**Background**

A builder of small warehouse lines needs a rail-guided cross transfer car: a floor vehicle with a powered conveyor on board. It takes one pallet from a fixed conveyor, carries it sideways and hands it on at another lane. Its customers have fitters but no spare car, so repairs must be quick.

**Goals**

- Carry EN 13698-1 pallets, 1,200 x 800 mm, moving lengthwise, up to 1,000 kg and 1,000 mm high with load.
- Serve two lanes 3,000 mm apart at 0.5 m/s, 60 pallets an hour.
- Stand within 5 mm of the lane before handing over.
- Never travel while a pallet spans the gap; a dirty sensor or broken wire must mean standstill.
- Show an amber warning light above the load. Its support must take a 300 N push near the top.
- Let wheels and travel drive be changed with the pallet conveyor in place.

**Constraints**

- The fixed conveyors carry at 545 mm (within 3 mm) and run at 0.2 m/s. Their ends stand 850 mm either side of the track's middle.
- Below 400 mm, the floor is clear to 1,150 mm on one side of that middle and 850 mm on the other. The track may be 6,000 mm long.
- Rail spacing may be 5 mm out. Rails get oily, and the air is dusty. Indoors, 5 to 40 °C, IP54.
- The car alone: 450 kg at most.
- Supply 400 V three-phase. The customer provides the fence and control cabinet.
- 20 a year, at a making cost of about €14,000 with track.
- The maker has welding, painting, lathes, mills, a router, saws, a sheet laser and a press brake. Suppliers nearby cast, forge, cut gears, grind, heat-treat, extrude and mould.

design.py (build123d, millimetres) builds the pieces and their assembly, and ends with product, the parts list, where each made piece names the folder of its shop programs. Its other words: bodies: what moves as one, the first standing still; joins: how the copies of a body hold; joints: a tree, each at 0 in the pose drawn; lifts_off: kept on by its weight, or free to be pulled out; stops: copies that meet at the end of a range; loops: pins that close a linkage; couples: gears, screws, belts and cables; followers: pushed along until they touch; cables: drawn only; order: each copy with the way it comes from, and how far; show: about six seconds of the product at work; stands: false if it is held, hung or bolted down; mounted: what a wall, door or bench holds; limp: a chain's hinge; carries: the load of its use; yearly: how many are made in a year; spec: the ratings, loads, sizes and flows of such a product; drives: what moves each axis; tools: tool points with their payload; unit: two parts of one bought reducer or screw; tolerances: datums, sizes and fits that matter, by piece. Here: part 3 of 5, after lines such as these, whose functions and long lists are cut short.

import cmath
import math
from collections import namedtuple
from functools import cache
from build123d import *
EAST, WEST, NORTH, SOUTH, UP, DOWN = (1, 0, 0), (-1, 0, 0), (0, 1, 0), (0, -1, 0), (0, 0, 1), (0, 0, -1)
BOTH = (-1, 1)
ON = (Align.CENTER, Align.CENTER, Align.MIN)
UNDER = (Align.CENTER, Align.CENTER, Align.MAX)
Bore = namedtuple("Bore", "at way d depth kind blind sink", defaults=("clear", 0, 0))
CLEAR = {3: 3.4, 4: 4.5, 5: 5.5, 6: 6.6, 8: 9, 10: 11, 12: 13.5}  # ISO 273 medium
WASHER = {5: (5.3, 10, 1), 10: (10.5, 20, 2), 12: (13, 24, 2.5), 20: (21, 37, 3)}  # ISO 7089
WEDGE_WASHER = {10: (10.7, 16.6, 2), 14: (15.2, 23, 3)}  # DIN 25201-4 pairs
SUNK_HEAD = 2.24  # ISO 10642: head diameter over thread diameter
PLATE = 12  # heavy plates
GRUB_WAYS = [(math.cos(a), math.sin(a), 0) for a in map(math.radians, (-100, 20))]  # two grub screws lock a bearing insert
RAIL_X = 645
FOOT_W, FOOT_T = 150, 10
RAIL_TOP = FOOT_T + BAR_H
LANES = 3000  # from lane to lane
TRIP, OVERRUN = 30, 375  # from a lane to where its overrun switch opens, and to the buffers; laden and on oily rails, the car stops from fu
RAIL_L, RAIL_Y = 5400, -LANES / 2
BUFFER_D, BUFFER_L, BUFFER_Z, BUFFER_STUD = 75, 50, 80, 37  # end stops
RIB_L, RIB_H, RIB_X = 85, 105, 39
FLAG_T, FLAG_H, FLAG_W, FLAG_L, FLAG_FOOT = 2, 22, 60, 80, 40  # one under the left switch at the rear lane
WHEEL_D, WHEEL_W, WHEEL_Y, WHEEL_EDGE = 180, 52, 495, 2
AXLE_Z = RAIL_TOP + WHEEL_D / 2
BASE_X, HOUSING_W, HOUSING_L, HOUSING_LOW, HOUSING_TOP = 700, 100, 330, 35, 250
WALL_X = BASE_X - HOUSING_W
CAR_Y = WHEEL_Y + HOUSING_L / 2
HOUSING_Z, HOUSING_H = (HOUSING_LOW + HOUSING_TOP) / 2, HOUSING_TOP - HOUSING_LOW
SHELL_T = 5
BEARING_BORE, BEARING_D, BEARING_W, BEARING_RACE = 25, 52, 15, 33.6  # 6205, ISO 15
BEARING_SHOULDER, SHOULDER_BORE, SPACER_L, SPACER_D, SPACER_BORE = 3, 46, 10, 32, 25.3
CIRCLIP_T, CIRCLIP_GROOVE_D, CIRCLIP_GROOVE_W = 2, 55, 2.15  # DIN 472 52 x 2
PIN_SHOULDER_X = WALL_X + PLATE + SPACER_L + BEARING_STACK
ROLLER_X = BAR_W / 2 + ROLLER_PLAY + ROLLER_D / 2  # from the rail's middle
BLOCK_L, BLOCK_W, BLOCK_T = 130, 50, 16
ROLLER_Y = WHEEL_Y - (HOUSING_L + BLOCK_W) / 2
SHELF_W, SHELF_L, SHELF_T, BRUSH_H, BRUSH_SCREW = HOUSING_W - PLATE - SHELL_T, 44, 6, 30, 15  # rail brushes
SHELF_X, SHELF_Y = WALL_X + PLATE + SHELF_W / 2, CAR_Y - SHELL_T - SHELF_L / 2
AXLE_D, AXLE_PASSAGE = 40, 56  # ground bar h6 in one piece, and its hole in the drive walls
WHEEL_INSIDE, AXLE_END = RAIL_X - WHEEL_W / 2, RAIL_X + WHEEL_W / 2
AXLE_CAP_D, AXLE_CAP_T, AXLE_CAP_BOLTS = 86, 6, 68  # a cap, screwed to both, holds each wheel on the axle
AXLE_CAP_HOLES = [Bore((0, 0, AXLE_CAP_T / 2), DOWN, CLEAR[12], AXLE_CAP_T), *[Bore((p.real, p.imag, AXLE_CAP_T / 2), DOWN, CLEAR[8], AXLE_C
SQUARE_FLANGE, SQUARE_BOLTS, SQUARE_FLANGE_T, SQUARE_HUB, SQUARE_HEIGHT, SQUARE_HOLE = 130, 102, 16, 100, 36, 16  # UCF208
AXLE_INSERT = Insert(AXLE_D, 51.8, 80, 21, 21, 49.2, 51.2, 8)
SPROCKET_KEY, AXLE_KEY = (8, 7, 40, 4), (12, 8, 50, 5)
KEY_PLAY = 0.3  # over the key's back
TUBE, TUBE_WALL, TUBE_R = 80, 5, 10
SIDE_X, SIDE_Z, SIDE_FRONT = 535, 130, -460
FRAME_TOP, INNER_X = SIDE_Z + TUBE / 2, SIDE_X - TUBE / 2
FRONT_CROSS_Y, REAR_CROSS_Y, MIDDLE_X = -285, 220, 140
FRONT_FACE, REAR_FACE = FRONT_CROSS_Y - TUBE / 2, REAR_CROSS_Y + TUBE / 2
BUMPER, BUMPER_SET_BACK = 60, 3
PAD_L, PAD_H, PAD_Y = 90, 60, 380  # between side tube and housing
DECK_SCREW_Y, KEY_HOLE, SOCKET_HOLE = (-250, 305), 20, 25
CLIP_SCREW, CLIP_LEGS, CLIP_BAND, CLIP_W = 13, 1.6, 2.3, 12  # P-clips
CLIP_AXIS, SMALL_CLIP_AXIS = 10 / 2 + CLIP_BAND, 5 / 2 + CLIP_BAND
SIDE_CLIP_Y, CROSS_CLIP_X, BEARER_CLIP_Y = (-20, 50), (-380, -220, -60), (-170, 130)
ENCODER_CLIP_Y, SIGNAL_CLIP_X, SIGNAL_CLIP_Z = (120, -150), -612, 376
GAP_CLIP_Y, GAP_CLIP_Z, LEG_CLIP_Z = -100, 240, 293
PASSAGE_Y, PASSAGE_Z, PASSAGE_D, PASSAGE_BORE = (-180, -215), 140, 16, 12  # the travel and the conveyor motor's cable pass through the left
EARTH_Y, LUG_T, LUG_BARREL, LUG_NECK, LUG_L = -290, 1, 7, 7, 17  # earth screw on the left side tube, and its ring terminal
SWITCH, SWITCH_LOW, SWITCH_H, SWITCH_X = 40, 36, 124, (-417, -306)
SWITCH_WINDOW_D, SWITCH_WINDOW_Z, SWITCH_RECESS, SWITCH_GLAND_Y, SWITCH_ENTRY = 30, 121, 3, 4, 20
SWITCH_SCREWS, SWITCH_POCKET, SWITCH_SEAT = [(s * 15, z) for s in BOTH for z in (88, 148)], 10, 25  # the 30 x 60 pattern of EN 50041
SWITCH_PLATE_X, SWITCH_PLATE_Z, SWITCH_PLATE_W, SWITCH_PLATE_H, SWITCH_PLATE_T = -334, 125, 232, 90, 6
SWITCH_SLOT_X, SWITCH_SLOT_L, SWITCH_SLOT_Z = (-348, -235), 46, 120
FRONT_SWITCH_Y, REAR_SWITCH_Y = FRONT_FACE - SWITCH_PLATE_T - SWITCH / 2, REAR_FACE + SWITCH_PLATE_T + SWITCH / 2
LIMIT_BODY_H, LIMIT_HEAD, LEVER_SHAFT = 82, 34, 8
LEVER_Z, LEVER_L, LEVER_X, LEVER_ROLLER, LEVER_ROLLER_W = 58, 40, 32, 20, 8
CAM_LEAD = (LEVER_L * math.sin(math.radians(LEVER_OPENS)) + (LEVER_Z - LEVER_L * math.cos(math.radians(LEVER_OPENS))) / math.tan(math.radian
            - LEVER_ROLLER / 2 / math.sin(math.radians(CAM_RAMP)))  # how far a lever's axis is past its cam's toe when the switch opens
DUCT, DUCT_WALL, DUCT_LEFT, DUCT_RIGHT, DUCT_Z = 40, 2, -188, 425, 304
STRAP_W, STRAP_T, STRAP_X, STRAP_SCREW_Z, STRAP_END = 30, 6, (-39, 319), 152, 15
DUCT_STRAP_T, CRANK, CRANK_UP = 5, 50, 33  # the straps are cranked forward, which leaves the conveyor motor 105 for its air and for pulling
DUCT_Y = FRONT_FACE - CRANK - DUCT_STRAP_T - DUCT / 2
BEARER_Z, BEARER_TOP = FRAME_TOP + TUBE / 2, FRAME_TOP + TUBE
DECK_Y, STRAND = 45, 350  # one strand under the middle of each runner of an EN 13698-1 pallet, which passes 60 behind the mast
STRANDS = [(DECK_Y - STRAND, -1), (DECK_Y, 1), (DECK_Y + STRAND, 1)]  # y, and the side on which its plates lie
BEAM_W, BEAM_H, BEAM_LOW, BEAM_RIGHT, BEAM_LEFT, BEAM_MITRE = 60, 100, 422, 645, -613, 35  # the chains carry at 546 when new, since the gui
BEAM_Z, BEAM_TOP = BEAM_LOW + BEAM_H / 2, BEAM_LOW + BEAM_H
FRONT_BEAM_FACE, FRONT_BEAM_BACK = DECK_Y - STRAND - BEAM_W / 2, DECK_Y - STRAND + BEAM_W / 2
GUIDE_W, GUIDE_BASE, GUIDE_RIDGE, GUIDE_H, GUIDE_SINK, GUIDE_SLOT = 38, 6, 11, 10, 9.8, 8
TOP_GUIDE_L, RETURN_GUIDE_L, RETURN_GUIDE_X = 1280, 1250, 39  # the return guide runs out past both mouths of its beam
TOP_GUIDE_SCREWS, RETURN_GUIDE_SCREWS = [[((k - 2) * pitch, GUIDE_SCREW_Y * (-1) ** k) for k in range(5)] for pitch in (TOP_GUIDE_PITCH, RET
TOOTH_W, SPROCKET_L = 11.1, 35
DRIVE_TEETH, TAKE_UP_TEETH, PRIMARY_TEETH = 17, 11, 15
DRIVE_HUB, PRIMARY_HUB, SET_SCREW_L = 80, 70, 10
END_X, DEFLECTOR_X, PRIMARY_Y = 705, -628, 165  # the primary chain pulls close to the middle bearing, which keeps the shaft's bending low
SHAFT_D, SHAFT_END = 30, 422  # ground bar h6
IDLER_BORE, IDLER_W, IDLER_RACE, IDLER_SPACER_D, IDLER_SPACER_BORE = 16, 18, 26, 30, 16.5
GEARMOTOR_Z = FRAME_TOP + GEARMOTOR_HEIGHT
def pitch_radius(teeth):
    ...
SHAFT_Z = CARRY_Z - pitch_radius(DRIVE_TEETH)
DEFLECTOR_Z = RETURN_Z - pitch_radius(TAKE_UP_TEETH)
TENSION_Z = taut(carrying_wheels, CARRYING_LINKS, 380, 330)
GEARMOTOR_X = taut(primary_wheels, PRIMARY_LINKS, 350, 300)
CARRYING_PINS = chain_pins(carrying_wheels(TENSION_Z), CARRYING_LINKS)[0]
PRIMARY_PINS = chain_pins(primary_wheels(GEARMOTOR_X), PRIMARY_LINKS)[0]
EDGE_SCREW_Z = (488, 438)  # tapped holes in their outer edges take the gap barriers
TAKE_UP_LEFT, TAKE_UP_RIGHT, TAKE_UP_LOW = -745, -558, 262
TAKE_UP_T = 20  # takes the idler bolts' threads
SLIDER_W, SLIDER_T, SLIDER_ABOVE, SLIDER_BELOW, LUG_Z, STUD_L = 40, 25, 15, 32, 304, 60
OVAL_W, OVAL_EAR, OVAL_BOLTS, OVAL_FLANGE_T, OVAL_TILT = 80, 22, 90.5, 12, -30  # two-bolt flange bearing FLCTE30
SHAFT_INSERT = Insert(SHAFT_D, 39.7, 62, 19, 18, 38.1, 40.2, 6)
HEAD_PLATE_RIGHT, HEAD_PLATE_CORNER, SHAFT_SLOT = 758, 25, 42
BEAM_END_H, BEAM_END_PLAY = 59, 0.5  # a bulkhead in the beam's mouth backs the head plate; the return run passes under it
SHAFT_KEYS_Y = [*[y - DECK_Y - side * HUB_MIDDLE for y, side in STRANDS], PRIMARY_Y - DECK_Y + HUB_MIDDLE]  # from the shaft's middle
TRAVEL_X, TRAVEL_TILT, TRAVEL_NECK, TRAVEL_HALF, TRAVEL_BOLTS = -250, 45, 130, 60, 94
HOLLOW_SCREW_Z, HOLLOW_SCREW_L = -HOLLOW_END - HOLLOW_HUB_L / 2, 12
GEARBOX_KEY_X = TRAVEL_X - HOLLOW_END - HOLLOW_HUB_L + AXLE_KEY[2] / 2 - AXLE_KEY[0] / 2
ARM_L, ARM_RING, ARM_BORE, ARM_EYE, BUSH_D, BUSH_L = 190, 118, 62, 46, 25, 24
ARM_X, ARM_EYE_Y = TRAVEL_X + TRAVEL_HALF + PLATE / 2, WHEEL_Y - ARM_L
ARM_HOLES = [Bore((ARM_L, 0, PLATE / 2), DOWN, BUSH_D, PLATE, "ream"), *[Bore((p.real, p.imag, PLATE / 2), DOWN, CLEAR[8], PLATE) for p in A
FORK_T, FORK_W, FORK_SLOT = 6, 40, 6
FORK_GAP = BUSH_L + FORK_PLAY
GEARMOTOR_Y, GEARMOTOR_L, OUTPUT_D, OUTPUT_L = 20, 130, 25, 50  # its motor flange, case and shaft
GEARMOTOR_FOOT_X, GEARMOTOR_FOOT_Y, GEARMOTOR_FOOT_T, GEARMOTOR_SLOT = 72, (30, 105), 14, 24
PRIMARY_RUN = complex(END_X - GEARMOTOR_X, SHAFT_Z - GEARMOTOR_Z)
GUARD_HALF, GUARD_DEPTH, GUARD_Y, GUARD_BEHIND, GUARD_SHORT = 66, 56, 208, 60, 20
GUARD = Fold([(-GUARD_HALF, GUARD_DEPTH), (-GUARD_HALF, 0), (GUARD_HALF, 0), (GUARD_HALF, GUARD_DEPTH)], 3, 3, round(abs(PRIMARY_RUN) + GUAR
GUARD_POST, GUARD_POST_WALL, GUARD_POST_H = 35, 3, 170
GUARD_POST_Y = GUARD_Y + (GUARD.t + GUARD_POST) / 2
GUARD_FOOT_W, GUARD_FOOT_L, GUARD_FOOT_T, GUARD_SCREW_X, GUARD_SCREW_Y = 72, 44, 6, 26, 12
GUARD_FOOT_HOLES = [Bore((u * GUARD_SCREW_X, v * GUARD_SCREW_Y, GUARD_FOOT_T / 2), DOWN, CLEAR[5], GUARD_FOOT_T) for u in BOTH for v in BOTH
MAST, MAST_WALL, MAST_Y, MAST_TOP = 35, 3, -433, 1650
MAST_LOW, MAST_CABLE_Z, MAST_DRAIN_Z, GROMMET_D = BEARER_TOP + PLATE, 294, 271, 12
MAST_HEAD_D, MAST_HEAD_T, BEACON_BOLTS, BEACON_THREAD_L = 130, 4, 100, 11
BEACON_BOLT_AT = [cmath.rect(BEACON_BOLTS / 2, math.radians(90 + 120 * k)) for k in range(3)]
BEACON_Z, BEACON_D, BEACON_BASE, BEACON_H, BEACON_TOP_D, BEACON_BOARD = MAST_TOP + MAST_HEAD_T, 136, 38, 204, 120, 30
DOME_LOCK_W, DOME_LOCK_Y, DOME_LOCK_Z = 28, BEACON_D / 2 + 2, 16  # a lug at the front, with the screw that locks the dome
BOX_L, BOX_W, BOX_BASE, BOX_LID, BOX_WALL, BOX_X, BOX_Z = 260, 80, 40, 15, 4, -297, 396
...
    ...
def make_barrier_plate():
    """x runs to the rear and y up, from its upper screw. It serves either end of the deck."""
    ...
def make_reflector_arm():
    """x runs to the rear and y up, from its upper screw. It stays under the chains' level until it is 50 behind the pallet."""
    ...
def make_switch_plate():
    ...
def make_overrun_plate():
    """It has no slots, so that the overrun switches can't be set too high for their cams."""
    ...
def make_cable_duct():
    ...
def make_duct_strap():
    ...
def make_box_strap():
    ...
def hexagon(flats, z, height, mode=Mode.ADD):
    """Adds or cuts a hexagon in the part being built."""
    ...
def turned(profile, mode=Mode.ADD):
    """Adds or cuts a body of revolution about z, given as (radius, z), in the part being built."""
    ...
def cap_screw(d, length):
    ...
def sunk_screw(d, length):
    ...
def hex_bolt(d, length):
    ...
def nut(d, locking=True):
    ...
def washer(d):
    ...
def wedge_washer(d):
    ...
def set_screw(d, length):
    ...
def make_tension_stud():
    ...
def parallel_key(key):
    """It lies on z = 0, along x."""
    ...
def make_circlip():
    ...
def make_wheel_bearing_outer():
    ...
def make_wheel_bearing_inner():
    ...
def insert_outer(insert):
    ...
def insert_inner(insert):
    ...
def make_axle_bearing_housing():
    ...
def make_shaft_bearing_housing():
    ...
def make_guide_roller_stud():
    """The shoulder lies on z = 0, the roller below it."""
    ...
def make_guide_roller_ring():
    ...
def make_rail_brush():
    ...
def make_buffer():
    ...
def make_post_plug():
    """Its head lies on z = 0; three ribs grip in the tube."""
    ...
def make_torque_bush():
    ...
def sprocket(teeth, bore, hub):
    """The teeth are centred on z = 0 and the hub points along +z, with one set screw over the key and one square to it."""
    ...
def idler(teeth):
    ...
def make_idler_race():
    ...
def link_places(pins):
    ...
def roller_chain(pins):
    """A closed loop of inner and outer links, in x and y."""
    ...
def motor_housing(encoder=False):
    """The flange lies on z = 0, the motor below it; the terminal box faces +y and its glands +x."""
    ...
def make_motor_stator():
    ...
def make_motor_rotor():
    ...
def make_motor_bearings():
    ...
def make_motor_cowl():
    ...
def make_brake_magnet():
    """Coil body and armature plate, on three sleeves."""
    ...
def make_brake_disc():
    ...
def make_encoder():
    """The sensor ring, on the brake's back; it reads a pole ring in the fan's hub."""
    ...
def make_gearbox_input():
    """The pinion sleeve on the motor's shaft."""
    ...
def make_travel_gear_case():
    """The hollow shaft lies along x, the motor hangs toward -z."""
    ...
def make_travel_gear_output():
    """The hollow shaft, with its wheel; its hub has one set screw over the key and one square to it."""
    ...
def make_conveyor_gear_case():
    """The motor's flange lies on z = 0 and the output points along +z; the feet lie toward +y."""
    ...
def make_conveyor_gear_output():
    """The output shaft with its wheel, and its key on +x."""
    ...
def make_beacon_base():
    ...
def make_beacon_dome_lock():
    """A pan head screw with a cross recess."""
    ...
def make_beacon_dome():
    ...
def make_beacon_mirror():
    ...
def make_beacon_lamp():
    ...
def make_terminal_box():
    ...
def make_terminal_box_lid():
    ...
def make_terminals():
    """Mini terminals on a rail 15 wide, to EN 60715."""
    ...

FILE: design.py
@cache
def gland(d, seal=None):
    """seal: the size of gland whose cable it takes, with a reducing seal."""
    flats, height, bore = *GLANDS[d][:2], GLANDS[seal or d][2]
    with BuildPart() as body:
        turned([(0, -GLAND_THREAD_L), (d / 2, -GLAND_THREAD_L), (d / 2, 0.3 * height), (0.48 * flats, 0.3 * height), (0.48 * flats, 0.8 * height), (0.32 * flats, height), (0, height)])
        hexagon(flats, 0, 0.22 * height)
        hexagon(flats, 0.3 * height, 0.34 * height)
        Cylinder(bore / 2, 3 * height, mode=Mode.SUBTRACT)
    return body.part


@cache
def grommet(wall, hole=GROMMET_D, bore=GLANDS[12][2]):
    with BuildPart() as ring:
        Cylinder(hole / 2 + 2, 2, align=ON)
        fillet(ring.edges().group_by(Axis.Z)[-1], 1)
        with Locations((0, 0, -wall)):
            Cone(hole / 2 - 1, hole / 2 + 0.8, 2, align=UNDER)  # the lip that is pushed through
        Cylinder(hole / 2, wall, align=UNDER)
        Cylinder(bore / 2, 4 * wall + 4, mode=Mode.SUBTRACT)
    return ring.part


@cache
def cable_clip(axis):
    with BuildPart() as clip:
        Box(CLIP_SCREW + CLIP_W / 2, CLIP_W, CLIP_LEGS, align=(Align.MIN, Align.CENTER, Align.MIN))
        with Locations(facing((0, 0, axis), NORTH)):
            Cylinder(axis, CLIP_W)
            Cylinder(axis - CLIP_BAND + 0.1, CLIP_W, mode=Mode.SUBTRACT)
        drill([Bore((CLIP_SCREW, 0, 0), UP, 5.3, CLIP_LEGS)])
    return clip.part


def make_ring_terminal():
    """It lies on z = 0, and its barrel points along +x."""
    bore, outside, _ = WASHER[5]
    with BuildPart() as lug:
        with BuildSketch():
            Circle(outside / 2)
            Rectangle(LUG_NECK + 1, 4, align=(Align.MIN, Align.CENTER))
            Circle(bore / 2, mode=Mode.SUBTRACT)
        extrude(amount=LUG_T)
        with Locations(facing((LUG_L, 0, LUG_BARREL / 2 - 0.2), WEST)):
            Cylinder(LUG_BARREL / 2, LUG_L - LUG_NECK, align=ON)
            Cylinder(DRAG_CABLE_D[3] / 2 + 0.1, LUG_L - LUG_NECK - 2, align=ON, mode=Mode.SUBTRACT)
    return lug.part


def switch_fixings():
    """Cuts the four screw holes of EN 50041, with pockets for the heads, and the cable entry into the switch being built."""
    with Locations(*[(math.copysign(SWITCH / 2, x), -SWITCH / 2, z - SWITCH_LOW) for x, z in SWITCH_SCREWS]):
        Box(2 * SWITCH_POCKET, 2 * (SWITCH - SWITCH_SEAT), SWITCH_POCKET, mode=Mode.SUBTRACT)
    drill([Bore((0, SWITCH_GLAND_Y, SWITCH_H), DOWN, 20, SWITCH_ENTRY), *[Bore((x, -SWITCH / 2, z - SWITCH_LOW), NORTH, CLEAR[5], SWITCH) for x, z in SWITCH_SCREWS]])


def make_proximity_switch():
    """It looks down from z = 0 and is screwed on from -y."""
    with BuildPart() as switch:
        Box(SWITCH, SWITCH, SWITCH_H, align=ON)
        chamfer(switch.faces().sort_by(Axis.Z)[-1].edges().sort_by(Axis.Y)[0], 10)
        fillet(switch.edges().filter_by(Axis.Z), 2)
        with BuildSketch(Plane.XY.offset(SWITCH)):  # seam of the sensing head
            Rectangle(SWITCH, SWITCH)
            Rectangle(SWITCH - 2, SWITCH - 2, mode=Mode.SUBTRACT)
        extrude(amount=1, mode=Mode.SUBTRACT)
        drill([Bore((0, -SWITCH / 2, SWITCH_WINDOW_Z - SWITCH_LOW), NORTH, SWITCH_WINDOW_D, SWITCH_RECESS)])
        switch_fixings()
    return switch.part


def make_overrun_switch():
    """It hangs head down, with the origin of a proximity switch; the lever's shaft points along +x."""
    with BuildPart() as switch:
        with Locations((0, 0, SWITCH_H)):
            Box(SWITCH, SWITCH, LIMIT_BODY_H, align=UNDER)
            Box(LIMIT_HEAD, LIMIT_HEAD, LIMIT_BODY_H + LIMIT_HEAD, align=UNDER)
        fillet(switch.edges().filter_by(Axis.Z), 2)
        with Locations(facing((0, 0, LEVER_Z - SWITCH_LOW), EAST)):
            Cylinder(LEVER_SHAFT, SWITCH / 2, align=ON)
            Cylinder(LEVER_SHAFT / 2 + 0.03, SWITCH / 2, align=ON, mode=Mode.SUBTRACT)
        switch_fixings()
    return switch.part


def make_overrun_switch_lever():
    """Its shaft lies along z, from the middle of the switch's head, and its roller toward +x."""
    roller = LEVER_X - LEVER_ROLLER_W / 2
    with BuildPart() as lever:
        with Locations((0, 0, 0.1)):
            Cylinder(LEVER_SHAFT / 2, roller - 1, align=ON)
        with BuildSketch(Plane.XY.offset(roller)):
            Circle(LEVER_SHAFT)
            SlotCenterPoint((LEVER_L / 2, 0), (0, 0), 12)
        extrude(amount=SWITCH / 2 + 0.1 - roller)
        with Locations((LEVER_L, 0, LEVER_X)):
            Cylinder(LEVER_ROLLER / 2, LEVER_ROLLER_W)
    return lever.part


def make_gap_barrier():
    """Its lens is the origin, and looks along +x; y is up."""
    with BuildPart() as barrier:
        with Locations((0, GAP_TOP, 0)):
            Box(GAP_L, GAP_H, GAP_W, align=(Align.MAX, Align.MAX, Align.CENTER))
        fillet(barrier.edges().filter_by(Axis.Z), 1)
        Box(1, 16, 8, mode=Mode.SUBTRACT)  # window
        with Locations(facing((-GAP_L / 2, GAP_TOP - GAP_H, 0), SOUTH)):
            Cylinder(4, GAP_SOCKET, align=ON)
        drill([Bore((p.real, p.imag, GAP_W / 2), DOWN, CLEAR[3], GAP_W) for p in GAP_SCREWS])
    return barrier.part


def make_barrier_plug():
    with BuildPart() as plug:
        turned([(4, 0), (5, 0), (5, -11), (4.5, -11), (4.5, -24), (3.5, -GAP_PLUG_L), (2.6, -GAP_PLUG_L), (2.6, -24), (0, -24), (0, -GAP_SOCKET), (4, -GAP_SOCKET)])
    return plug.part


def make_reflector():
    """It lies on z = 0, and is long along x."""
    with BuildPart() as reflector:
        with BuildSketch():
            RectangleRounded(REFLECTOR_H, REFLECTOR_W, 3)
        extrude(amount=REFLECTOR_T)
        with Locations((0, 0, REFLECTOR_T)):
            Box(2 * REFLECTOR_SCREW - 10, REFLECTOR_W - 3, 1, mode=Mode.SUBTRACT)  # prism face
        drill([Bore((s * REFLECTOR_SCREW, 0, 0), UP, CLEAR[3], REFLECTOR_T) for s in BOTH])
    return reflector.part


def make_photocell():
    """It looks up from z = 0."""
    with BuildPart() as cell:
        Cylinder(EYE_D / 2, EYE_L, align=UNDER)
        Cylinder(6, EYE_L + EYE_SOCKET, align=UNDER)
        Cylinder(7, 1.5, align=UNDER, mode=Mode.SUBTRACT)  # lens
    return cell.part


def make_photocell_plug():
    with BuildPart() as plug:
        turned([(6, 0), (7.5, 0), (7.5, -14), (6.5, -14), (6.5, -30), (4, -EYE_PLUG_L), (2.6, -EYE_PLUG_L), (2.6, -30), (0, -30), (0, -EYE_SOCKET), (6, -EYE_SOCKET)])
    return plug.part


def make_photocell_nut():
    with BuildPart() as ring:
        hexagon(24, 0, EYE_NUT_T)
        Cylinder(EYE_D / 2, EYE_NUT_T, align=ON, mode=Mode.SUBTRACT)
    return ring.part


def drag_cheeks(outer, pin_x, to_x):
    """Adds the outer or the inner half of both side plates, from a pivot to to_x, to the energy chain link being built."""
    half = DRAG_SIDE / 2
    for s in BOTH:
        with BuildSketch(Plane.XY.offset(s * (DRAG_W / 2 - half * (0.5 if outer else 1.5)))) as cheek:
            with Locations((pin_x, 0)):
                Circle(DRAG_H / 2)
            with Locations(((pin_x + to_x) / 2, 0)):
                Rectangle(abs(to_x - pin_x), DRAG_H)
        extrude(cheek.sketch, amount=half / 2 - 0.05, both=True)
        with Locations((pin_x, 0, s * (DRAG_W / 2 - half + 1.5))):
            Cylinder(8.1 if outer else 8, 7, mode=Mode.SUBTRACT if outer else Mode.ADD)  # pivot


def make_energy_chain_link():
    """x runs along the chain and z along its pivots."""
    middle, inside = DRAG_PITCH / 2, DRAG_W - 2 * DRAG_SIDE
    with BuildPart() as link:
        drag_cheeks(True, -middle, 5)
        drag_cheeks(False, middle, -5)
        Box(10, DRAG_H, DRAG_W - 0.1)
        Box(10, DRAG_H, inside, mode=Mode.SUBTRACT)
        with GridLocations(0, DRAG_H - DRAG_BAR, 1, 2):
            Box(18, DRAG_BAR, inside - 0.2)  # cross bars
            Box(10, DRAG_BAR, inside + 1)
        with Locations((0, 0, DRAG_DIVIDER)):
            Box(10, DRAG_H, DRAG_DIVIDER_T)
    return link.part

def drag_end(moving):
    """An end bracket: its pivot is the origin, and its tongue lies toward -x, under the towing arm or on the feed plate, and ends in a clamp for the cables."""
    level = (DRAG_H - DRAG_BAR) / 2 if moving else FEED_T - (DRAG_H - DRAG_BAR) / 2
    with BuildPart() as end:
        drag_cheeks(moving, 0, -DRAG_END_L)
        with Locations((-DRAG_END_L, level)):
            Box(DRAG_END_L - DRAG_H / 2 - 8, DRAG_BAR, DRAG_W - DRAG_SIDE + (2 if moving else -2), align=(Align.MIN, Align.CENTER, Align.CENTER))
        with Locations((-DRAG_END_L, level)):
            Box(DRAG_CLAMP_L, abs(level) + 10, DRAG_W - DRAG_SIDE + (2 if moving else -2), align=(Align.MIN, Align.MAX if moving else Align.MIN, Align.CENTER))
        drill([Bore((-DRAG_END_L, 0, x), EAST, d, DRAG_CLAMP_L) for x, d in zip(DRAG_CABLES, DRAG_CABLE_D)])
        if not moving:
            with Locations((1 - FEED_SET_BACK, -DRAG_H / 2)):
                Box(DRAG_END_L, FEED_T, DRAG_W, align=(Align.MAX, Align.MIN, Align.CENTER), mode=Mode.SUBTRACT)
        drill([Bore((-DRAG_SCREW_Y, -DRAG_H / 2, x), NORTH, CLEAR[5], DRAG_H) for x in DRAG_SCREW_X])
    return end.part


@cache
def floor_connector(columns, rows, pin):
    """A surface housing with a tapped entry toward +y; the line from the cabinet plugs into its top, with a low side-entry hood."""
    with BuildPart() as housing:
        Box(INLET_W, INLET_L, INLET_H, align=ON)
        fillet(housing.edges().filter_by(Axis.Z), 4)
        with BuildSketch():
            RectangleRounded(52, 82, 4)
        extrude(amount=INLET_FOOT)
        with Locations((0, 0, INLET_H)):
            Box(INLET_W - INLET_WALL, INLET_L - INLET_WALL, 16, mode=Mode.SUBTRACT)
        with Locations((0, 0, INLET_H - 8)):
            with GridLocations(26 / columns, 36 / rows, columns, rows):
                Cylinder(pin / 2, 7, align=ON)  # pins: the live side has the sockets
        with Locations((0, 0, INLET_WALL)):
            Box(INLET_W - INLET_WALL, INLET_L / 2 - INLET_WALL, 30, align=(Align.CENTER, Align.MIN, Align.MIN), mode=Mode.SUBTRACT)  # room for the cores, before the insert's terminals
        drill([Bore(INLET_ENTRY, SOUTH, 20, INLET_WALL), *[Bore((*at, 0), UP, CLEAR[5], INLET_FOOT) for at in INLET_SCREWS]])
    return housing.part


# ---------------------------------------------------------------- places

CORNERS = [(s, e) for e in BOTH for s in BOTH]  # side and end: front left, front right, rear left, rear right
STOPS = [(s, e, RAIL_Y + e * (LANES / 2 + OVERRUN + CAR_Y + BUFFER_L)) for s, e in CORNERS]  # y of the stop plate's face
RAILS = [Pos(s * RAIL_X, RAIL_Y, 0) for s in BOTH]
FLAGS = [facing((x, FRONT_SWITCH_Y + lane, FLAG_T / 2), UP, NORTH) for x, lane in zip(SWITCH_X, (0, -LANES))]
SHELLS = [facing((s * (BASE_X - SHELL_T / 2), e * WHEEL_Y, HOUSING_Z), (-s, 0, 0), (0, -s, 0)) for s, e in CORNERS]
WALLS = [facing((s * (WALL_X + PLATE / 2), e * WHEEL_Y, 0), (e, 0, 0), (0, e, 0)) for s, e in CORNERS]
SHELF_Z = RAIL_TOP + BRUSH_H
SHELVES = [facing((s * SHELF_X, e * SHELF_Y, SHELF_Z + SHELF_T / 2), (0, 0, s * e), (s, 0, 0)) for s, e in CORNERS]
ROLLERS = [Pos(s * ROLLER_X - RAIL_X, e * ROLLER_Y, HOUSING_LOW) for s, e in CORNERS]


def on_axle(s, e, x, way=1):
    """On the wheel's axis at a corner, x from the middle, with z pointing outward (or inward) and x up."""
    return facing((s * x, e * WHEEL_Y, AXLE_Z), (s * way, 0, 0), UP)


def on_shaft(y, way, x=END_X, z=SHAFT_Z, angle=math.pi / 2):
    """On an axis along y, with z pointing along way and x at an angle over the horizontal."""
    return facing((x, y, z), (0, way, 0), (math.cos(angle), 0, math.sin(angle)))


def in_mesh(x, z, teeth, pins):
    """The angle at which a sprocket's gap takes a roller of its chain."""
    return cmath.phase(min((p - complex(x, z) for p in pins), key=lambda p: abs(abs(p) - pitch_radius(teeth))))


def upright(x, y, z):
    """For a plate or a chain that is drawn in x and z."""
    return facing((x, y, z), SOUTH, EAST)


def in_seat(key, d, z):
    return facing((d / 2 - key[3], 0, z), EAST, UP)


AXLE = on_axle(1, 1, 0)
DRIVEN_WHEELS = [on_axle(s, 1, WHEEL_INSIDE) for s in BOTH]
AXLE_CAPS = [place * Pos(0, 0, WHEEL_W + AXLE_CAP_T / 2) for place in DRIVEN_WHEELS]
HOLLOW_SCREWS = [AXLE * facing(Vector(way) * (r + HOLLOW_SCREW_L) + Vector(0, 0, TRAVEL_X + HOLLOW_SCREW_Z), way) for way, r in ((EAST, keyway_top(AXLE_KEY, AXLE_D) - KEY_PLAY), (NORTH, AXLE_D / 2))]
BEARING_X = [WHEEL_INSIDE + BEARING_SHOULDER + k * (BEARING_W + SPACER_L) for k in (0, 1)]
AXLE_BEARINGS = [on_axle(s, 1, WALL_X, -1) for s in BOTH]
AXLE_BOLTS = [place * Pos(u * SQUARE_BOLTS / 2, v * SQUARE_BOLTS / 2, SQUARE_FLANGE_T) for place in AXLE_BEARINGS for u in BOTH for v in BOTH]
TRAVEL_CASE = Pos(TRAVEL_X, WHEEL_Y, AXLE_Z) * Rot(-90 - TRAVEL_TILT, 0, 0)
TRAVEL_MOTOR = TRAVEL_CASE * Pos(0, 0, -TRAVEL_NECK) * Rot(0, 0, 90)
ARM = facing((ARM_X, WHEEL_Y, AXLE_Z), EAST, SOUTH)
FORK_FACES = [ARM * facing((ARM_L, 0, s * (FORK_GAP / 2 + FORK_T)), (0, 0, s)) for s in BOTH]
CONVEYOR_MOTOR = facing((GEARMOTOR_X, GEARMOTOR_Y, GEARMOTOR_Z), NORTH, DOWN)
OUTPUT_ANGLE = in_mesh(GEARMOTOR_X, GEARMOTOR_Z, PRIMARY_TEETH, PRIMARY_PINS)
GEARMOTOR_FEET = [(GEARMOTOR_X + s * GEARMOTOR_FOOT_X, GEARMOTOR_Y + y) for s in BOTH for y in GEARMOTOR_FOOT_Y]
SHAFT = on_shaft(DECK_Y, 1)
SPROCKETS = [*[(on_shaft(y, -side), SHAFT_D) for y, side in STRANDS], (on_shaft(PRIMARY_Y, 1), SHAFT_D), (on_shaft(PRIMARY_Y, 1, GEARMOTOR_X, GEARMOTOR_Z, OUTPUT_ANGLE), OUTPUT_D)]
SET_SCREWS = [place * facing(Vector(way) * (r + SET_SCREW_L) + Vector(0, 0, SPROCKET_L / 2), way) for place, d in SPROCKETS
              for way, r in ((EAST, keyway_top(SPROCKET_KEY, d) - KEY_PLAY), (NORTH, d / 2))]
SHAFT_BEARINGS = [on_shaft(y + side * BEAM_W / 2, side, angle=math.radians(OVAL_TILT + 90 - 90 * side)) for y, side in STRANDS]
IDLERS = {"end idler": (-END_X, SHAFT_Z, DRIVE_TEETH), "deflector": (DEFLECTOR_X, DEFLECTOR_Z, TAKE_UP_TEETH), "tension sprocket": (-END_X, TENSION_Z, TAKE_UP_TEETH)}


def idler_places(*kinds, out=0):
    """On the idlers' axes, out from the chain's middle toward the plate."""
    return [on_shaft(y + side * out, -side, x, z, in_mesh(x, z, teeth, CARRYING_PINS)) for x, z, teeth in map(IDLERS.get, kinds) for y, side in STRANDS]


SLIDERS_Y = [y + side * (BEAM_W / 2 + TAKE_UP_T + SLIDER_T / 2) for y, side in STRANDS]
GUIDE_SCREW_Z = GUIDE_BASE - (GUIDE_SINK - 4 * SUNK_HEAD) / 2
TOP_GUIDES = [Pos(0, y, BEAM_TOP) for y, _ in STRANDS]
RETURN_GUIDES = [Pos(RETURN_GUIDE_X, y, BEAM_LOW + TUBE_WALL) for y, _ in STRANDS]
GUARD_WAY = PRIMARY_RUN / abs(PRIMARY_RUN)
GUARD_MIDDLE = complex(GEARMOTOR_X, GEARMOTOR_Z) + GUARD_WAY * (GUARD.width / 2 - GUARD_BEHIND)
GUARD_FOOT = Pos(SIDE_X, GUARD_POST_Y, BEARER_TOP + GUARD_FOOT_T / 2)
SWITCH_FACES = [Pos(0, FRONT_FACE, 0), Pos(0, REAR_FACE, 0) * Rot(0, 0, 180)]
SWITCHES = [face * Pos(x, -SWITCH_PLATE_T - SWITCH / 2, SWITCH_LOW) for face in SWITCH_FACES for x in SWITCH_X]
LEVERS = [place * facing((0, 0, LEVER_Z - SWITCH_LOW), EAST, DOWN) for place in SWITCHES[2:]]  # for the front and the rear end of the track
CAMS = [facing((-x - LEVER_X, REAR_SWITCH_Y + lane + e * (TRIP - CAM_LEAD), 0), UP, (e, 0, 0)) for x, lane, e in zip(SWITCH_X, (-LANES, 0), BOTH)]
BEACON = Pos(-SIDE_X, MAST_Y, BEACON_Z)
BOX = upright(BOX_X, BOX_Y, BOX_Z)
EYE_BRACKETS = [facing((x, FRONT_BEAM_BACK + EYE_BRACKET.t / 2, EYE_SHELF_Z), UP, NORTH) for x in EYE_X]


def on_edges(y, t):
    """For a flat piece t thick, on the outer edges of the take-up plate and the head plate of the middle or the rear strand."""
    return [facing((x + s * t / 2, y + off, EDGE_SCREW_Z[0]), EAST, NORTH) for s, x, off in zip(BOTH, (TAKE_UP_LEFT, HEAD_PLATE_RIGHT), ((BEAM_W + TAKE_UP_T) / 2, (BEAM_W - PLATE) / 2))]


GAP_PLATES, REFLECTOR_ARMS = on_edges(DECK_Y, GAP_PLATE_T), on_edges(DECK_Y + STRAND, PLATE)
BARRIERS = [place * Pos(GAP_LENS.real, GAP_LENS.imag, s * (GAP_PLATE_T + GAP_W) / 2) * Rot(0, 0, GAP_TILT) for s, place in zip(BOTH, GAP_PLATES)]
BARRIER_PLUGS = [place * facing((-GAP_L / 2, GAP_TOP - GAP_H, 0), NORTH) for place in BARRIERS]
REFLECTORS = [place * Pos(REFLECTOR_SEAT.real, REFLECTOR_SEAT.imag) * Rot(0, 0, GAP_TILT) * facing((0, 0, 0), WEST, NORTH) for place in REFLECTOR_ARMS]
WING_AT = Pos(-BASE_X, -WHEEL_Y, WING_Z)
TOW_CLIPS = [[facing((x, y, TOW_Z), DOWN, WEST) for y in TOW_CLIP_Y] for x in TOW_CLIP_X]
for lane, (x, side) in TOW_TURN_CLIPS.items():
    TOW_CLIPS[lane].append(facing((x, TOW_TURN_Y[lane], TOW_Z), DOWN, (0, side, 0)))
CHASSIS_CLIPS = [*[facing((-INNER_X, y, SIDE_Z), EAST, UP) for y in SIDE_CLIP_Y], *[facing((x, FRONT_CROSS_Y + TUBE / 2, SIDE_Z), NORTH, UP) for x in CROSS_CLIP_X]]
SIGNAL_CLIP = facing((SIGNAL_CLIP_X, FRONT_BEAM_FACE - TAKE_UP_T, SIGNAL_CLIP_Z), SOUTH, DOWN)
DECK_CLIPS = [*[facing((INNER_X, y, BEARER_Z), WEST, UP) for y in BEARER_CLIP_Y], SIGNAL_CLIP]
GAP_CLIPS = [place * facing((GAP_CLIP.real, GAP_CLIP.imag, -s * GAP_W / 2), (0, 0, s), WEST) for s, place in zip(BOTH, BARRIERS)]
SMALL_DECK_CLIPS = [*[facing((-INNER_X, y, BEARER_Z), EAST, UP) for y in ENCODER_CLIP_Y], *[facing((s * INNER_X, GAP_CLIP_Y, GAP_CLIP_Z), (-s, 0, 0), DOWN) for s in BOTH],
                    *[facing((s * SIDE_X, y + BEAM_W / 2, LEG_CLIP_Z), NORTH, DOWN) for s, y in ((-1, DECK_Y), (1, DECK_Y), (1, DECK_Y - STRAND))], *GAP_CLIPS]
CLIPS, SMALL_CLIPS = [*CHASSIS_CLIPS, *DECK_CLIPS, *sum(TOW_CLIPS[:3], [])], [*SMALL_DECK_CLIPS, *TOW_CLIPS[3]]
INLETS = [Pos(DRAG_X + x, INLET_Y, FEED_T) for x in INLET_X]
EARTHS = [facing((DRAG_X + FEED_EARTH_X, FEED_EARTH_Y, FEED_T), UP, NORTH), facing((-SIDE_X - TUBE / 2, EARTH_Y, SIDE_Z), WEST, UP)]
SHAFT_BOLTS = [place * Pos(s * OVAL_BOLTS / 2, 0, OVAL_FLANGE_T) for place in SHAFT_BEARINGS for s in BOTH]


def heads(places, holes):
    """A screw's place at the mouth of each hole."""
    return [place * facing(hole.at, -Vector(hole.way)) for place in places for hole in holes]


DRAG_PLACES = [facing((DRAG_X, 0, 0), EAST, NORTH) * place for place in link_places(DRAG_PINS)[-2::-1]]  # from the car to the floor end
FEED_PLATE = Pos(DRAG_X, FEED_Y, FEED_T / 2)
GRUBS = {insert: [place * facing(Vector(way) * (insert.bore / 2 + insert.grub) + Vector(0, 0, insert.top - insert.grub), way) for place in places for way in GRUB_WAYS]
         for insert, places in ((AXLE_INSERT, AXLE_BEARINGS), (SHAFT_INSERT, SHAFT_BEARINGS))}

if __name__ == "__main__":
    rail_foot, rail_bar, stop_plate, stop_rib, flag, buffer = make_rail_foot(), make_rail_bar(), make_stop_plate(), make_stop_rib(), make_flag(), make_buffer()
    idle_wall, drive_wall, shell, pad, roller_block, shelf = make_idle_wall(), make_drive_wall(), make_housing_shell(), make_housing_pad(), make_roller_block(), make_brush_shelf()
    bumper, fork, brush, roller_stud, roller_ring = make_bumper(), make_torque_fork(), make_rail_brush(), make_guide_roller_stud(), make_guide_roller_ring()
    idle_wheel, driven_wheel, wheel_pin, bearing_spacer, circlip, axle_cap = make_idle_wheel(), make_driven_wheel(), make_wheel_pin(), make_bearing_spacer(), make_circlip(), make_axle_cap()
    outer_spacer, drive_shell, wheel_outer, wheel_inner = make_outer_spacer(), make_drive_shell(), make_wheel_bearing_outer(), make_wheel_bearing_inner()
    axle_housing, axle_outer, axle_inner = make_axle_bearing_housing(), insert_outer(AXLE_INSERT), insert_inner(AXLE_INSERT)
    shaft_housing, shaft_outer, shaft_inner = make_shaft_bearing_housing(), insert_outer(SHAFT_INSERT), insert_inner(SHAFT_INSERT)
    stator, rotor, motor_bearings, cowl = make_motor_stator(), make_motor_rotor(), make_motor_bearings(), make_motor_cowl()
    brake_magnet, brake_disc, gearbox_input = make_brake_magnet(), make_brake_disc(), make_gearbox_input()
    leg, beam, take_up_plate, head_plate, slider, lug, stud = make_leg(), make_chain_beam(), make_take_up_plate(), make_head_plate(), make_tension_block(), make_tension_lug(), make_tension_stud()
    top_guide, return_guide, idler_spacer, idler_race = make_top_guide(), make_return_guide(), make_idler_spacer(), make_idler_race()
    drive_sprocket, end_idler, take_up_idler = sprocket(DRIVE_TEETH, SHAFT_D, DRIVE_HUB), idler(DRIVE_TEETH), idler(TAKE_UP_TEETH)
    carrying_chain, drag_link = roller_chain(CARRYING_PINS), make_energy_chain_link()
    switch, duct_strap, box_strap = make_proximity_switch(), make_duct_strap(), make_box_strap()
    overrun_cam, overrun_switch, overrun_lever = make_overrun_cam(), make_overrun_switch(), make_overrun_switch_lever()
    barrier_plate, barrier, barrier_plug, reflector_arm, reflector = make_barrier_plate(), make_gap_barrier(), make_barrier_plug(), make_reflector_arm(), make_reflector()
    beam_end, ring_terminal = make_beam_end(), make_ring_terminal()
    eye_bracket, photocell, photocell_plug, photocell_nut = make_photocell_bracket(), make_photocell(), make_photocell_plug(), make_photocell_nut()

    assembly = Compound(children=[
        *[place * rail_foot for place in RAILS],  # Rail foot
        *[place * Pos(0, 0, FOOT_T) * rail_bar for place in RAILS],  # Rail bar
        *[upright(s * RAIL_X, y + e * PLATE / 2, FOOT_T) * stop_plate for s, e, y in STOPS],  # Stop plate
        *[facing((s * RAIL_X + u * RIB_X, y + e * PLATE, FOOT_T), (e, 0, 0), (0, e, 0)) * stop_rib for s, e, y in STOPS for u in BOTH],  # Stop rib
        *[facing((s * RAIL_X, y, BUFFER_Z), (0, -e, 0)) * buffer for s, e, y in STOPS],  # Buffer
        *[facing((s * RAIL_X, y + e * PLATE, BUFFER_Z), (0, e, 0)) * nut(12) for s, e, y in STOPS],  # Buffer nut
        *[place * flag for place in FLAGS],  # Flag
        *[place * overrun_cam for place in CAMS],  # Overrun cam
        FEED_PLATE * make_feed_plate(),  # Feed plate-1
        *[place * floor_connector(2, 3, 2.5) for place in INLETS[:2]],  # Floor motor connector
        INLETS[2] * floor_connector(4, 6, 1.6),  # Floor signal connector-1
        *[place * facing(INLET_ENTRY, NORTH) * gland(20) for place in INLETS],  # Connector gland
        *[place * Pos(0, 0, DRAG_BAR) * cap_screw(5, 10) for place in heads([FEED_PLATE], FEED_SCREW_HOLES)],  # Feed plate screw
        *[place * washer(5) for place in EARTHS],  # Earth washer
        *[place * Pos(0, 0, WASHER[5][2]) * ring_terminal for place in EARTHS],  # Earth terminal
        *[place * Pos(0, 0, WASHER[5][2] + LUG_T) * cap_screw(5, 8) for place in EARTHS],  # Earth screw
        *[place * drag_link for place in DRAG_PLACES],  # Energy chain link
        facing((DRAG_X, DRAG_FIXED_Y, DRAG_LOW_Z), EAST, NORTH) * drag_end(False),  # Energy chain fixed end-1
        facing((DRAG_X, DRAG_MOVING_Y, DRAG_HIGH_Z), EAST, NORTH) * drag_end(True),  # Energy chain moving end-1
        *[facing((DRAG_X + x, DRAG_MOVING_Y - DRAG_SCREW_Y, TOW_Z - DRAG_BAR), DOWN) * cap_screw(5, 10) for x in DRAG_SCREW_X],  # Energy chain screw with thread lock
        WING_AT * make_energy_chain_plate(),  # Energy chain plate-1
        Pos(TOW_X, TOW_Y, TOW_Z) * make_towing_arm(),  # Towing arm-1
        *[place * cap_screw(8, 20) for place in heads([WING_AT], WING_HOLES)],  # Plate screw
        *[place * facing((0, 0, -WING_T - SHELL_T), DOWN) * nut(8) for place in heads([WING_AT], WING_HOLES)],  # Plate nut

        Pos(-SIDE_X, 0, SIDE_Z) * make_left_side_tube(),  # Left side tube-1
        *[place * grommet(TUBE_WALL, PASSAGE_D, PASSAGE_BORE) for place in heads([Pos(-SIDE_X, 0, SIDE_Z)], PASSAGES)],  # Tube grommet
        Pos(SIDE_X, 0, SIDE_Z) * make_right_side_tube(),  # Right side tube-1
        Pos(0, FRONT_CROSS_Y, SIDE_Z) * make_front_cross_tube(),  # Front cross tube-1
        Pos(0, REAR_CROSS_Y, SIDE_Z) * make_rear_cross_tube(),  # Rear cross tube-1
        Pos(MIDDLE_X, (FRONT_CROSS_Y + REAR_CROSS_Y) / 2, SIDE_Z) * make_middle_tube(),  # Middle tube-1
        Pos(GEARMOTOR_X, GEARMOTOR_Y, FRAME_TOP) * make_motor_plate(),  # Motor plate-1
        *[facing((ARM_X + s * (FORK_GAP + FORK_T) / 2, ARM_EYE_Y, AXLE_Z), EAST, SOUTH) * fork for s in BOTH],  # Torque fork
        *[place * idle_wall for place in WALLS[:2]],  # Idle wall
        *[place * drive_wall for place in WALLS[2:]],  # Drive wall
        *[place * shell for place in SHELLS[:2]],  # Housing shell
        *[place * drive_shell for place in SHELLS[2:]],  # Drive shell
        *[Pos(s * (WALL_X + SIDE_X + TUBE / 2) / 2, e * PAD_Y, SIDE_Z) * pad for s, e in CORNERS],  # Housing pad
        *[Pos(-RAIL_X, e * ROLLER_Y, HOUSING_LOW + BLOCK_T / 2) * roller_block for e in BOTH],  # Roller block
        *[place * shelf for place in SHELVES],  # Brush shelf
        *[Pos(0, e * (CAR_Y - BUMPER_SET_BACK - BUMPER / 2), HOUSING_LOW + BUMPER / 2) * bumper for e in BOTH],  # Bumper
        *[Pos(s * RAIL_X, e * SHELF_Y, SHELF_Z) * brush for s, e in CORNERS],  # Rail brush
        *[Pos(s * RAIL_X + u * BRUSH_SCREW, e * SHELF_Y, SHELF_Z + SHELF_T) * cap_screw(5, 16) for s, e in CORNERS for u in BOTH],  # Brush screw with thread lock
        *[place * roller_stud for place in ROLLERS],  # Guide roller stud
        *[place * roller_ring for place in ROLLERS],  # Guide roller
        *[place * Pos(0, 0, BLOCK_T) * nut(16, False) for place in ROLLERS],  # Guide roller nut with thread lock

        *[on_axle(s, -1, WHEEL_INSIDE) * idle_wheel for s in BOTH],  # Idle wheel
        *[on_axle(s, -1, x) * wheel_outer for s in BOTH for x in BEARING_X],  # Wheel bearing outer ring
        *[on_axle(s, -1, x) * wheel_inner for s in BOTH for x in BEARING_X],  # Wheel bearing inner ring
        *[on_axle(s, -1, x - SPACER_L) * bearing_spacer for s in BOTH for x in BEARING_X],  # Bearing spacer
        *[on_axle(s, -1, BEARING_X[1] - SPACER_L) * outer_spacer for s in BOTH],  # Outer spacer
        *[on_axle(s, -1, PIN_SHOULDER_X + CIRCLIP_GROOVE_W - CIRCLIP_T) * circlip for s in BOTH],  # Circlip
        *[on_axle(s, -1, PIN_SHOULDER_X, -1) * wheel_pin for s in BOTH],  # Wheel pin
        *[on_axle(s, -1, WALL_X, -1) * washer(20) for s in BOTH],  # Pin washer
        *[on_axle(s, -1, WALL_X - WASHER[20][2], -1) * nut(20) for s in BOTH],  # Pin nut

        AXLE * make_drive_axle(),  # Drive axle-1
        AXLE * in_seat(AXLE_KEY, AXLE_D, GEARBOX_KEY_X) * parallel_key(AXLE_KEY),  # Gearbox key-1
        *[place * set_screw(8, HOLLOW_SCREW_L) for place in HOLLOW_SCREWS],  # Gearbox set screw with thread lock
        *[AXLE * in_seat(AXLE_KEY, AXLE_D, s * RAIL_X) * parallel_key(AXLE_KEY) for s in BOTH],  # Wheel key
        *[place * driven_wheel for place in DRIVEN_WHEELS],  # Driven wheel
        *[place * axle_cap for place in AXLE_CAPS],  # Axle cap
        *[place * hex_bolt(12, 30) for place in heads(AXLE_CAPS, AXLE_CAP_HOLES[:1])],  # Axle screw with thread lock
        *[place * cap_screw(8, 20) for place in heads(AXLE_CAPS, AXLE_CAP_HOLES[1:])],  # Wheel screw with thread lock
        *[place * Rot(0, 0, turn) * axle_housing for place, turn in zip(AXLE_BEARINGS, (0, 180))],  # Axle bearing housing
        *[place * axle_outer for place in AXLE_BEARINGS],  # Axle bearing outer ring
        *[place * axle_inner for place in AXLE_BEARINGS],  # Axle bearing inner ring
        *[place * set_screw(8, 8) for place in GRUBS[AXLE_INSERT]],  # Axle grub screw
        *[place * wedge_washer(14) for place in AXLE_BOLTS],  # Axle bearing lock washer
        *[place * Pos(0, 0, WEDGE_WASHER[14][2]) * cap_screw(14, 35) for place in AXLE_BOLTS],  # Axle bearing screw
        TRAVEL_CASE * make_travel_gear_case(),  # Travel gear case-1
        AXLE * Pos(0, 0, TRAVEL_X) * make_travel_gear_output(),  # Travel gear output-1
        TRAVEL_MOTOR * gearbox_input,  # Travel gear input-1
        TRAVEL_MOTOR * motor_housing(encoder=True),  # Travel motor housing-1
        TRAVEL_MOTOR * stator,  # Travel motor stator-1
        TRAVEL_MOTOR * rotor,  # Travel motor rotor-1
        TRAVEL_MOTOR * motor_bearings,  # Travel motor bearings-1
        TRAVEL_MOTOR * cowl,  # Travel motor cowl-1
        TRAVEL_MOTOR * brake_magnet,  # Travel brake magnet-1
        TRAVEL_MOTOR * brake_disc,  # Travel brake disc-1
        TRAVEL_MOTOR * make_encoder(),  # Travel encoder-1

        ARM * make_torque_arm(),  # Torque arm-1
        *[place * cap_screw(8, 25) for place in heads([ARM], ARM_HOLES[1:])],  # Torque arm screw with thread lock
        ARM * Pos(ARM_L, 0, 0) * make_torque_bush(),  # Torque bush-1
        *[place * washer(10) for place in FORK_FACES],  # Torque washer
        FORK_FACES[1] * Pos(0, 0, WASHER[10][2]) * cap_screw(10, 55),  # Torque bolt-1
        FORK_FACES[0] * Pos(0, 0, WASHER[10][2]) * nut(10),  # Torque nut-1

        facing((GEARMOTOR_X, GEARMOTOR_Y, GEARMOTOR_Z), NORTH, EAST) * make_conveyor_gear_case(),  # Conveyor gear case-1
        on_shaft(GEARMOTOR_Y, 1, GEARMOTOR_X, GEARMOTOR_Z, OUTPUT_ANGLE) * make_conveyor_gear_output(),  # Conveyor gear output-1
        CONVEYOR_MOTOR * gearbox_input,  # Conveyor gear input-1
        CONVEYOR_MOTOR * motor_housing(),  # Conveyor motor housing-1
        CONVEYOR_MOTOR * stator,  # Conveyor motor stator-1
        CONVEYOR_MOTOR * rotor,  # Conveyor motor rotor-1
        CONVEYOR_MOTOR * motor_bearings,  # Conveyor motor bearings-1
        CONVEYOR_MOTOR * cowl,  # Conveyor motor cowl-1
        CONVEYOR_MOTOR * brake_magnet,  # Conveyor brake magnet-1
        CONVEYOR_MOTOR * brake_disc,  # Conveyor brake disc-1
        *[Pos(x, y, FRAME_TOP + GEARMOTOR_FOOT_T) * cap_screw(10, 45) for x, y in GEARMOTOR_FEET],  # Gearmotor screw
        *[facing((x, y, FRAME_TOP - PLATE), DOWN) * washer(10) for x, y in GEARMOTOR_FEET],  # Gearmotor washer
        *[facing((x, y, FRAME_TOP - PLATE - WASHER[10][2]), DOWN) * nut(10) for x, y in GEARMOTOR_FEET],  # Gearmotor nut

        Pos(-SIDE_X, 0, BEARER_Z) * make_left_bearer(),  # Left bearer-1
        Pos(SIDE_X, 0, BEARER_Z) * make_right_bearer(),  # Right bearer-1
        *[Pos(s * SIDE_X, y, FRAME_TOP + TUBE_WALL) * cap_screw(10, 25) for s in BOTH for y in DECK_SCREW_Y],  # Deck screw
        *[facing((s * SIDE_X, y, FRAME_TOP - TUBE_WALL), DOWN) * nut(10) for s in BOTH for y in DECK_SCREW_Y],  # Deck nut
        *[Pos(s * SIDE_X, y, BEARER_TOP) * leg for y, _ in STRANDS for s in BOTH],  # Leg
        Pos(0, DECK_Y - STRAND, BEAM_Z) * make_front_beam(),  # Front beam-1
        *[Pos(0, y, BEAM_Z) * beam for y, _ in STRANDS[1:]],  # Chain beam
        *[upright(-END_X, y + side * (BEAM_W + TAKE_UP_T) / 2, SHAFT_Z) * take_up_plate for y, side in STRANDS],  # Take-up plate
        *[upright(END_X, y + side * (BEAM_W - PLATE) / 2, SHAFT_Z) * head_plate for y, side in STRANDS],  # Head plate
        *[facing((BEAM_RIGHT - PLATE / 2, y + side * BEAM_END_PLAY / 2, BEAM_TOP - TUBE_WALL), EAST, NORTH) * beam_end for y, side in STRANDS],  # Beam end
        *[Pos(-END_X, y, LUG_Z) * lug for y in SLIDERS_Y],  # Tension lug
        *[Pos(-END_X, y, TENSION_Z) * slider for y in SLIDERS_Y],  # Tension block
        *[Pos(-END_X, y, TENSION_Z - SLIDER_BELOW + 12) * stud for y in SLIDERS_Y],  # Tension stud with thread lock
        *[facing((-END_X, y, LUG_Z - PLATE / 2), DOWN) * nut(8) for y in SLIDERS_Y],  # Tension nut
        *[place * top_guide for place in TOP_GUIDES],  # Top guide
        *[place * return_guide for place in RETURN_GUIDES],  # Return guide
        *[place * Pos(x, y, GUIDE_SCREW_Z) * sunk_screw(4, 10) for place in TOP_GUIDES for x, y in TOP_GUIDE_SCREWS],  # Top guide screw with thread lock
        *[place * Pos(x, y, GUIDE_SCREW_Z) * sunk_screw(4, 10) for place in RETURN_GUIDES for x, y in RETURN_GUIDE_SCREWS],  # Return guide screw with thread lock
        *[place * end_idler for place in idler_places("end idler")],  # End idler
        *[place * idler_race for place in idler_places("end idler")],  # End idler inner ring
        *[place * take_up_idler for place in idler_places("deflector", "tension sprocket")],  # Take-up idler
        *[place * idler_race for place in idler_places("deflector", "tension sprocket")],  # Take-up idler inner ring
        *[place * idler_spacer for place in idler_places(*IDLERS, out=BEAM_W / 2)],  # Idler spacer
        *[place * hex_bolt(16, 55) for place in idler_places("end idler", "deflector", out=-IDLER_W / 2)],  # Idler bolt with thread lock
        *[place * hex_bolt(16, 80) for place in idler_places("tension sprocket", out=-IDLER_W / 2)],  # Tension bolt

        SHAFT * make_conveyor_shaft(),  # Conveyor shaft-1
        *[SHAFT * in_seat(SPROCKET_KEY, SHAFT_D, y) * parallel_key(SPROCKET_KEY) for y in SHAFT_KEYS_Y],  # Sprocket key
        *[place * drive_sprocket for place, _ in SPROCKETS[:3]],  # Drive sprocket
        SPROCKETS[3][0] * sprocket(PRIMARY_TEETH, SHAFT_D, PRIMARY_HUB),  # Shaft sprocket-1
        SPROCKETS[4][0] * sprocket(PRIMARY_TEETH, OUTPUT_D, PRIMARY_HUB),  # Motor sprocket-1
        *[place * set_screw(6, SET_SCREW_L) for place in SET_SCREWS],  # Set screw
        *[place * shaft_housing for place in SHAFT_BEARINGS],  # Shaft bearing housing
        *[place * shaft_outer for place in SHAFT_BEARINGS],  # Shaft bearing outer ring
        *[place * shaft_inner for place in SHAFT_BEARINGS],  # Shaft bearing inner ring
        *[place * set_screw(6, 6) for place in GRUBS[SHAFT_INSERT]],  # Shaft grub screw
        *[place * wedge_washer(10) for place in SHAFT_BOLTS],  # Shaft bearing lock washer
        *[place * Pos(0, 0, WEDGE_WASHER[10][2]) * cap_screw(10, 25) for place in SHAFT_BOLTS],  # Shaft bearing screw
        *[upright(0, y, 0) * carrying_chain for y, _ in STRANDS],  # Carrying chain
        upright(0, PRIMARY_Y, 0) * roller_chain(PRIMARY_PINS),  # Primary chain-1
        facing((GUARD_MIDDLE.real, GUARD_Y, GUARD_MIDDLE.imag), SOUTH, (GUARD_WAY.imag, 0, -GUARD_WAY.real)) * make_chain_guard(),  # Chain guard-1
        GUARD_FOOT * make_guard_foot(),  # Guard foot-1
        GUARD_FOOT * Pos(0, 0, GUARD_FOOT_T / 2) * make_guard_post(),  # Guard post-1
        GUARD_FOOT * Pos(0, 0, GUARD_FOOT_T / 2 + GUARD_POST_H) * make_post_plug(),  # Post plug-1
        *[place * cap_screw(5, 12) for place in heads([GUARD_FOOT], GUARD_FOOT_HOLES)],  # Guard screw with thread lock

        Pos(-SIDE_X, MAST_Y, BEARER_TOP + PLATE / 2) * make_mast_foot(),  # Mast foot-1
        Pos(-SIDE_X, MAST_Y, MAST_LOW) * make_mast(),  # Mast-1
        BEACON * Pos(0, 0, -MAST_HEAD_T / 2) * make_mast_head(),  # Mast head-1
        facing((MAST / 2 - SIDE_X, MAST_Y, MAST_CABLE_Z), EAST) * grommet(MAST_WALL),  # Mast grommet-1
        BEACON * grommet(MAST_HEAD_T),  # Beacon grommet-1
        BEACON * make_beacon_base(),  # Beacon base-1
        BEACON * make_beacon_dome(),  # Beacon dome-1
        BEACON * upright(0, -DOME_LOCK_Y, DOME_LOCK_Z) * make_beacon_dome_lock(),  # Beacon dome lock-1
        BEACON * make_beacon_mirror(),  # Beacon mirror-1
        BEACON * make_beacon_lamp(),  # Beacon lamp-1
        *[BEACON * facing((p.real, p.imag, -MAST_HEAD_T), DOWN) * cap_screw(5, 14) for p in BEACON_BOLT_AT],  # Beacon screw

        SWITCH_FACES[0] * upright(SWITCH_PLATE_X, -SWITCH_PLATE_T / 2, SWITCH_PLATE_Z) * make_switch_plate(),  # Switch plate-1
        SWITCH_FACES[1] * upright(SWITCH_PLATE_X, -SWITCH_PLATE_T / 2, SWITCH_PLATE_Z) * make_overrun_plate(),  # Overrun plate-1
        *[face * upright(x, -SWITCH_PLATE_T, SWITCH_SLOT_Z) * washer(5) for face in SWITCH_FACES for x in SWITCH_SLOT_X],  # Switch plate washer
        *[face * upright(x, -SWITCH_PLATE_T - WASHER[5][2], SWITCH_SLOT_Z) * cap_screw(5, 12) for face in SWITCH_FACES for x in SWITCH_SLOT_X],  # Switch plate screw with thread lock
        *[place * switch for place in SWITCHES[:2]],  # Position switch
        *[place * overrun_switch for place in SWITCHES[2:]],  # Overrun switch
        *[place * overrun_lever for place in LEVERS],  # Overrun switch lever
        *[place * upright(x, SWITCH / 2 - SWITCH_SEAT, z - SWITCH_LOW) * cap_screw(5, 30) for place in SWITCHES for x, z in SWITCH_SCREWS],  # Switch screw with thread lock
        *[place * Pos(0, SWITCH_GLAND_Y, SWITCH_H) * gland(20, seal=12) for place in SWITCHES],  # Switch gland
        Pos(DUCT_LEFT, DUCT_Y, DUCT_Z) * make_cable_duct(),  # Cable duct-1
        *[facing((x, FRONT_FACE - DUCT_STRAP_T / 2, STRAP_SCREW_Z), SOUTH, UP) * duct_strap for x in STRAP_X],  # Duct strap
        *[upright(x, FRONT_FACE - DUCT_STRAP_T, STRAP_SCREW_Z) * cap_screw(5, 12) for x in STRAP_X],  # Duct screw with thread lock
        *[BOX * Pos(s * BOX_MOUNT, -BOX_MOUNT_Y, -STRAP_T / 2) * box_strap for s in BOTH],  # Box strap
        *[BOX * Pos(s * BOX_MOUNT, BOX_SCREW_Z - BOX_Z, 0) * cap_screw(5, 12) for s in BOTH],  # Box strap screw with thread lock
        BOX * make_terminal_box(),  # Terminal box-1
        *[BOX * facing((*at, -STRAP_T), DOWN) * cap_screw(4, 12) for at in BOX_MOUNTS],  # Box screw
        BOX * Pos(0, 0, TERMINAL_BOSS) * make_terminals(),  # Terminals-1
        *[BOX * Pos(s * TERMINAL_SCREW, 0, TERMINAL_BOSS + TERMINAL_RAIL_T) * cap_screw(4, 8) for s in BOTH],  # Terminal rail screw
        BOX * facing(MAIN_ENTRY[0], WEST) * gland(20),  # Large gland-1
        *[BOX * facing(at, -Vector(way)) * gland(12) for at, way in SMALL_ENTRIES[:-1]],  # Small gland
        BOX * facing(SMALL_ENTRIES[-1][0], DOWN) * gland(12),  # Encoder gland-1
        BOX * Pos(0, 0, BOX_BASE) * make_terminal_box_lid(),  # Terminal box lid-1
        *[BOX * Pos(*at, BOX_BASE + BOX_LID - BOX_LID_SINK) * cap_screw(4, 20) for at in BOX_CORNERS],  # Lid screw
        *[place * eye_bracket for place in EYE_BRACKETS],  # Photocell bracket
        *[place * cap_screw(5, 8) for place in heads(EYE_BRACKETS, EYE_BRACKET_HOLES)],  # Photocell bracket screw with thread lock
        *[Pos(x, EYE_Y, EYE_TOP) * photocell for x in EYE_X],  # Photocell
        *[facing((x, EYE_Y, EYE_SHELF_Z + s * EYE_BRACKET.t / 2), (0, 0, s)) * photocell_nut for s in BOTH for x in EYE_X],  # Photocell nut
        *[Pos(x, EYE_Y, EYE_TOP - EYE_L) * photocell_plug for x in EYE_X],  # Photocell plug
        *[place * barrier_plate for place in GAP_PLATES],  # Barrier plate
        *[place * facing((*hole.at[:2], s * GAP_PLATE_T / 2), (0, 0, s)) * cap_screw(5, 12) for s, place in zip(BOTH, GAP_PLATES) for hole in GAP_PLATE_HOLES[:2]],  # Barrier plate screw with thread lock
        *[place * barrier for place in BARRIERS],  # Gap barrier
        *[place * facing((p.real, p.imag, s * GAP_W / 2), (0, 0, s)) * cap_screw(3, 16) for s, place in zip(BOTH, BARRIERS) for p in GAP_SCREWS],  # Barrier screw with thread lock
        *[place * barrier_plug for place in BARRIER_PLUGS],  # Barrier plug
        *[place * reflector_arm for place in REFLECTOR_ARMS],  # Reflector arm
        *[place * facing((*hole.at[:2], s * PLATE / 2), (0, 0, s)) * cap_screw(5, 20) for s, place in zip(BOTH, REFLECTOR_ARMS) for hole in REFLECTOR_ARM_HOLES],  # Reflector arm screw with thread lock
        *[place * reflector for place in REFLECTORS],  # Reflector
        *[place * Pos(s * REFLECTOR_SCREW, 0, REFLECTOR_T) * cap_screw(3, 12) for place in REFLECTORS for s in BOTH],  # Reflector screw with nylon patch
        *[place * cable_clip(CLIP_AXIS) for place in CLIPS],  # Cable clip
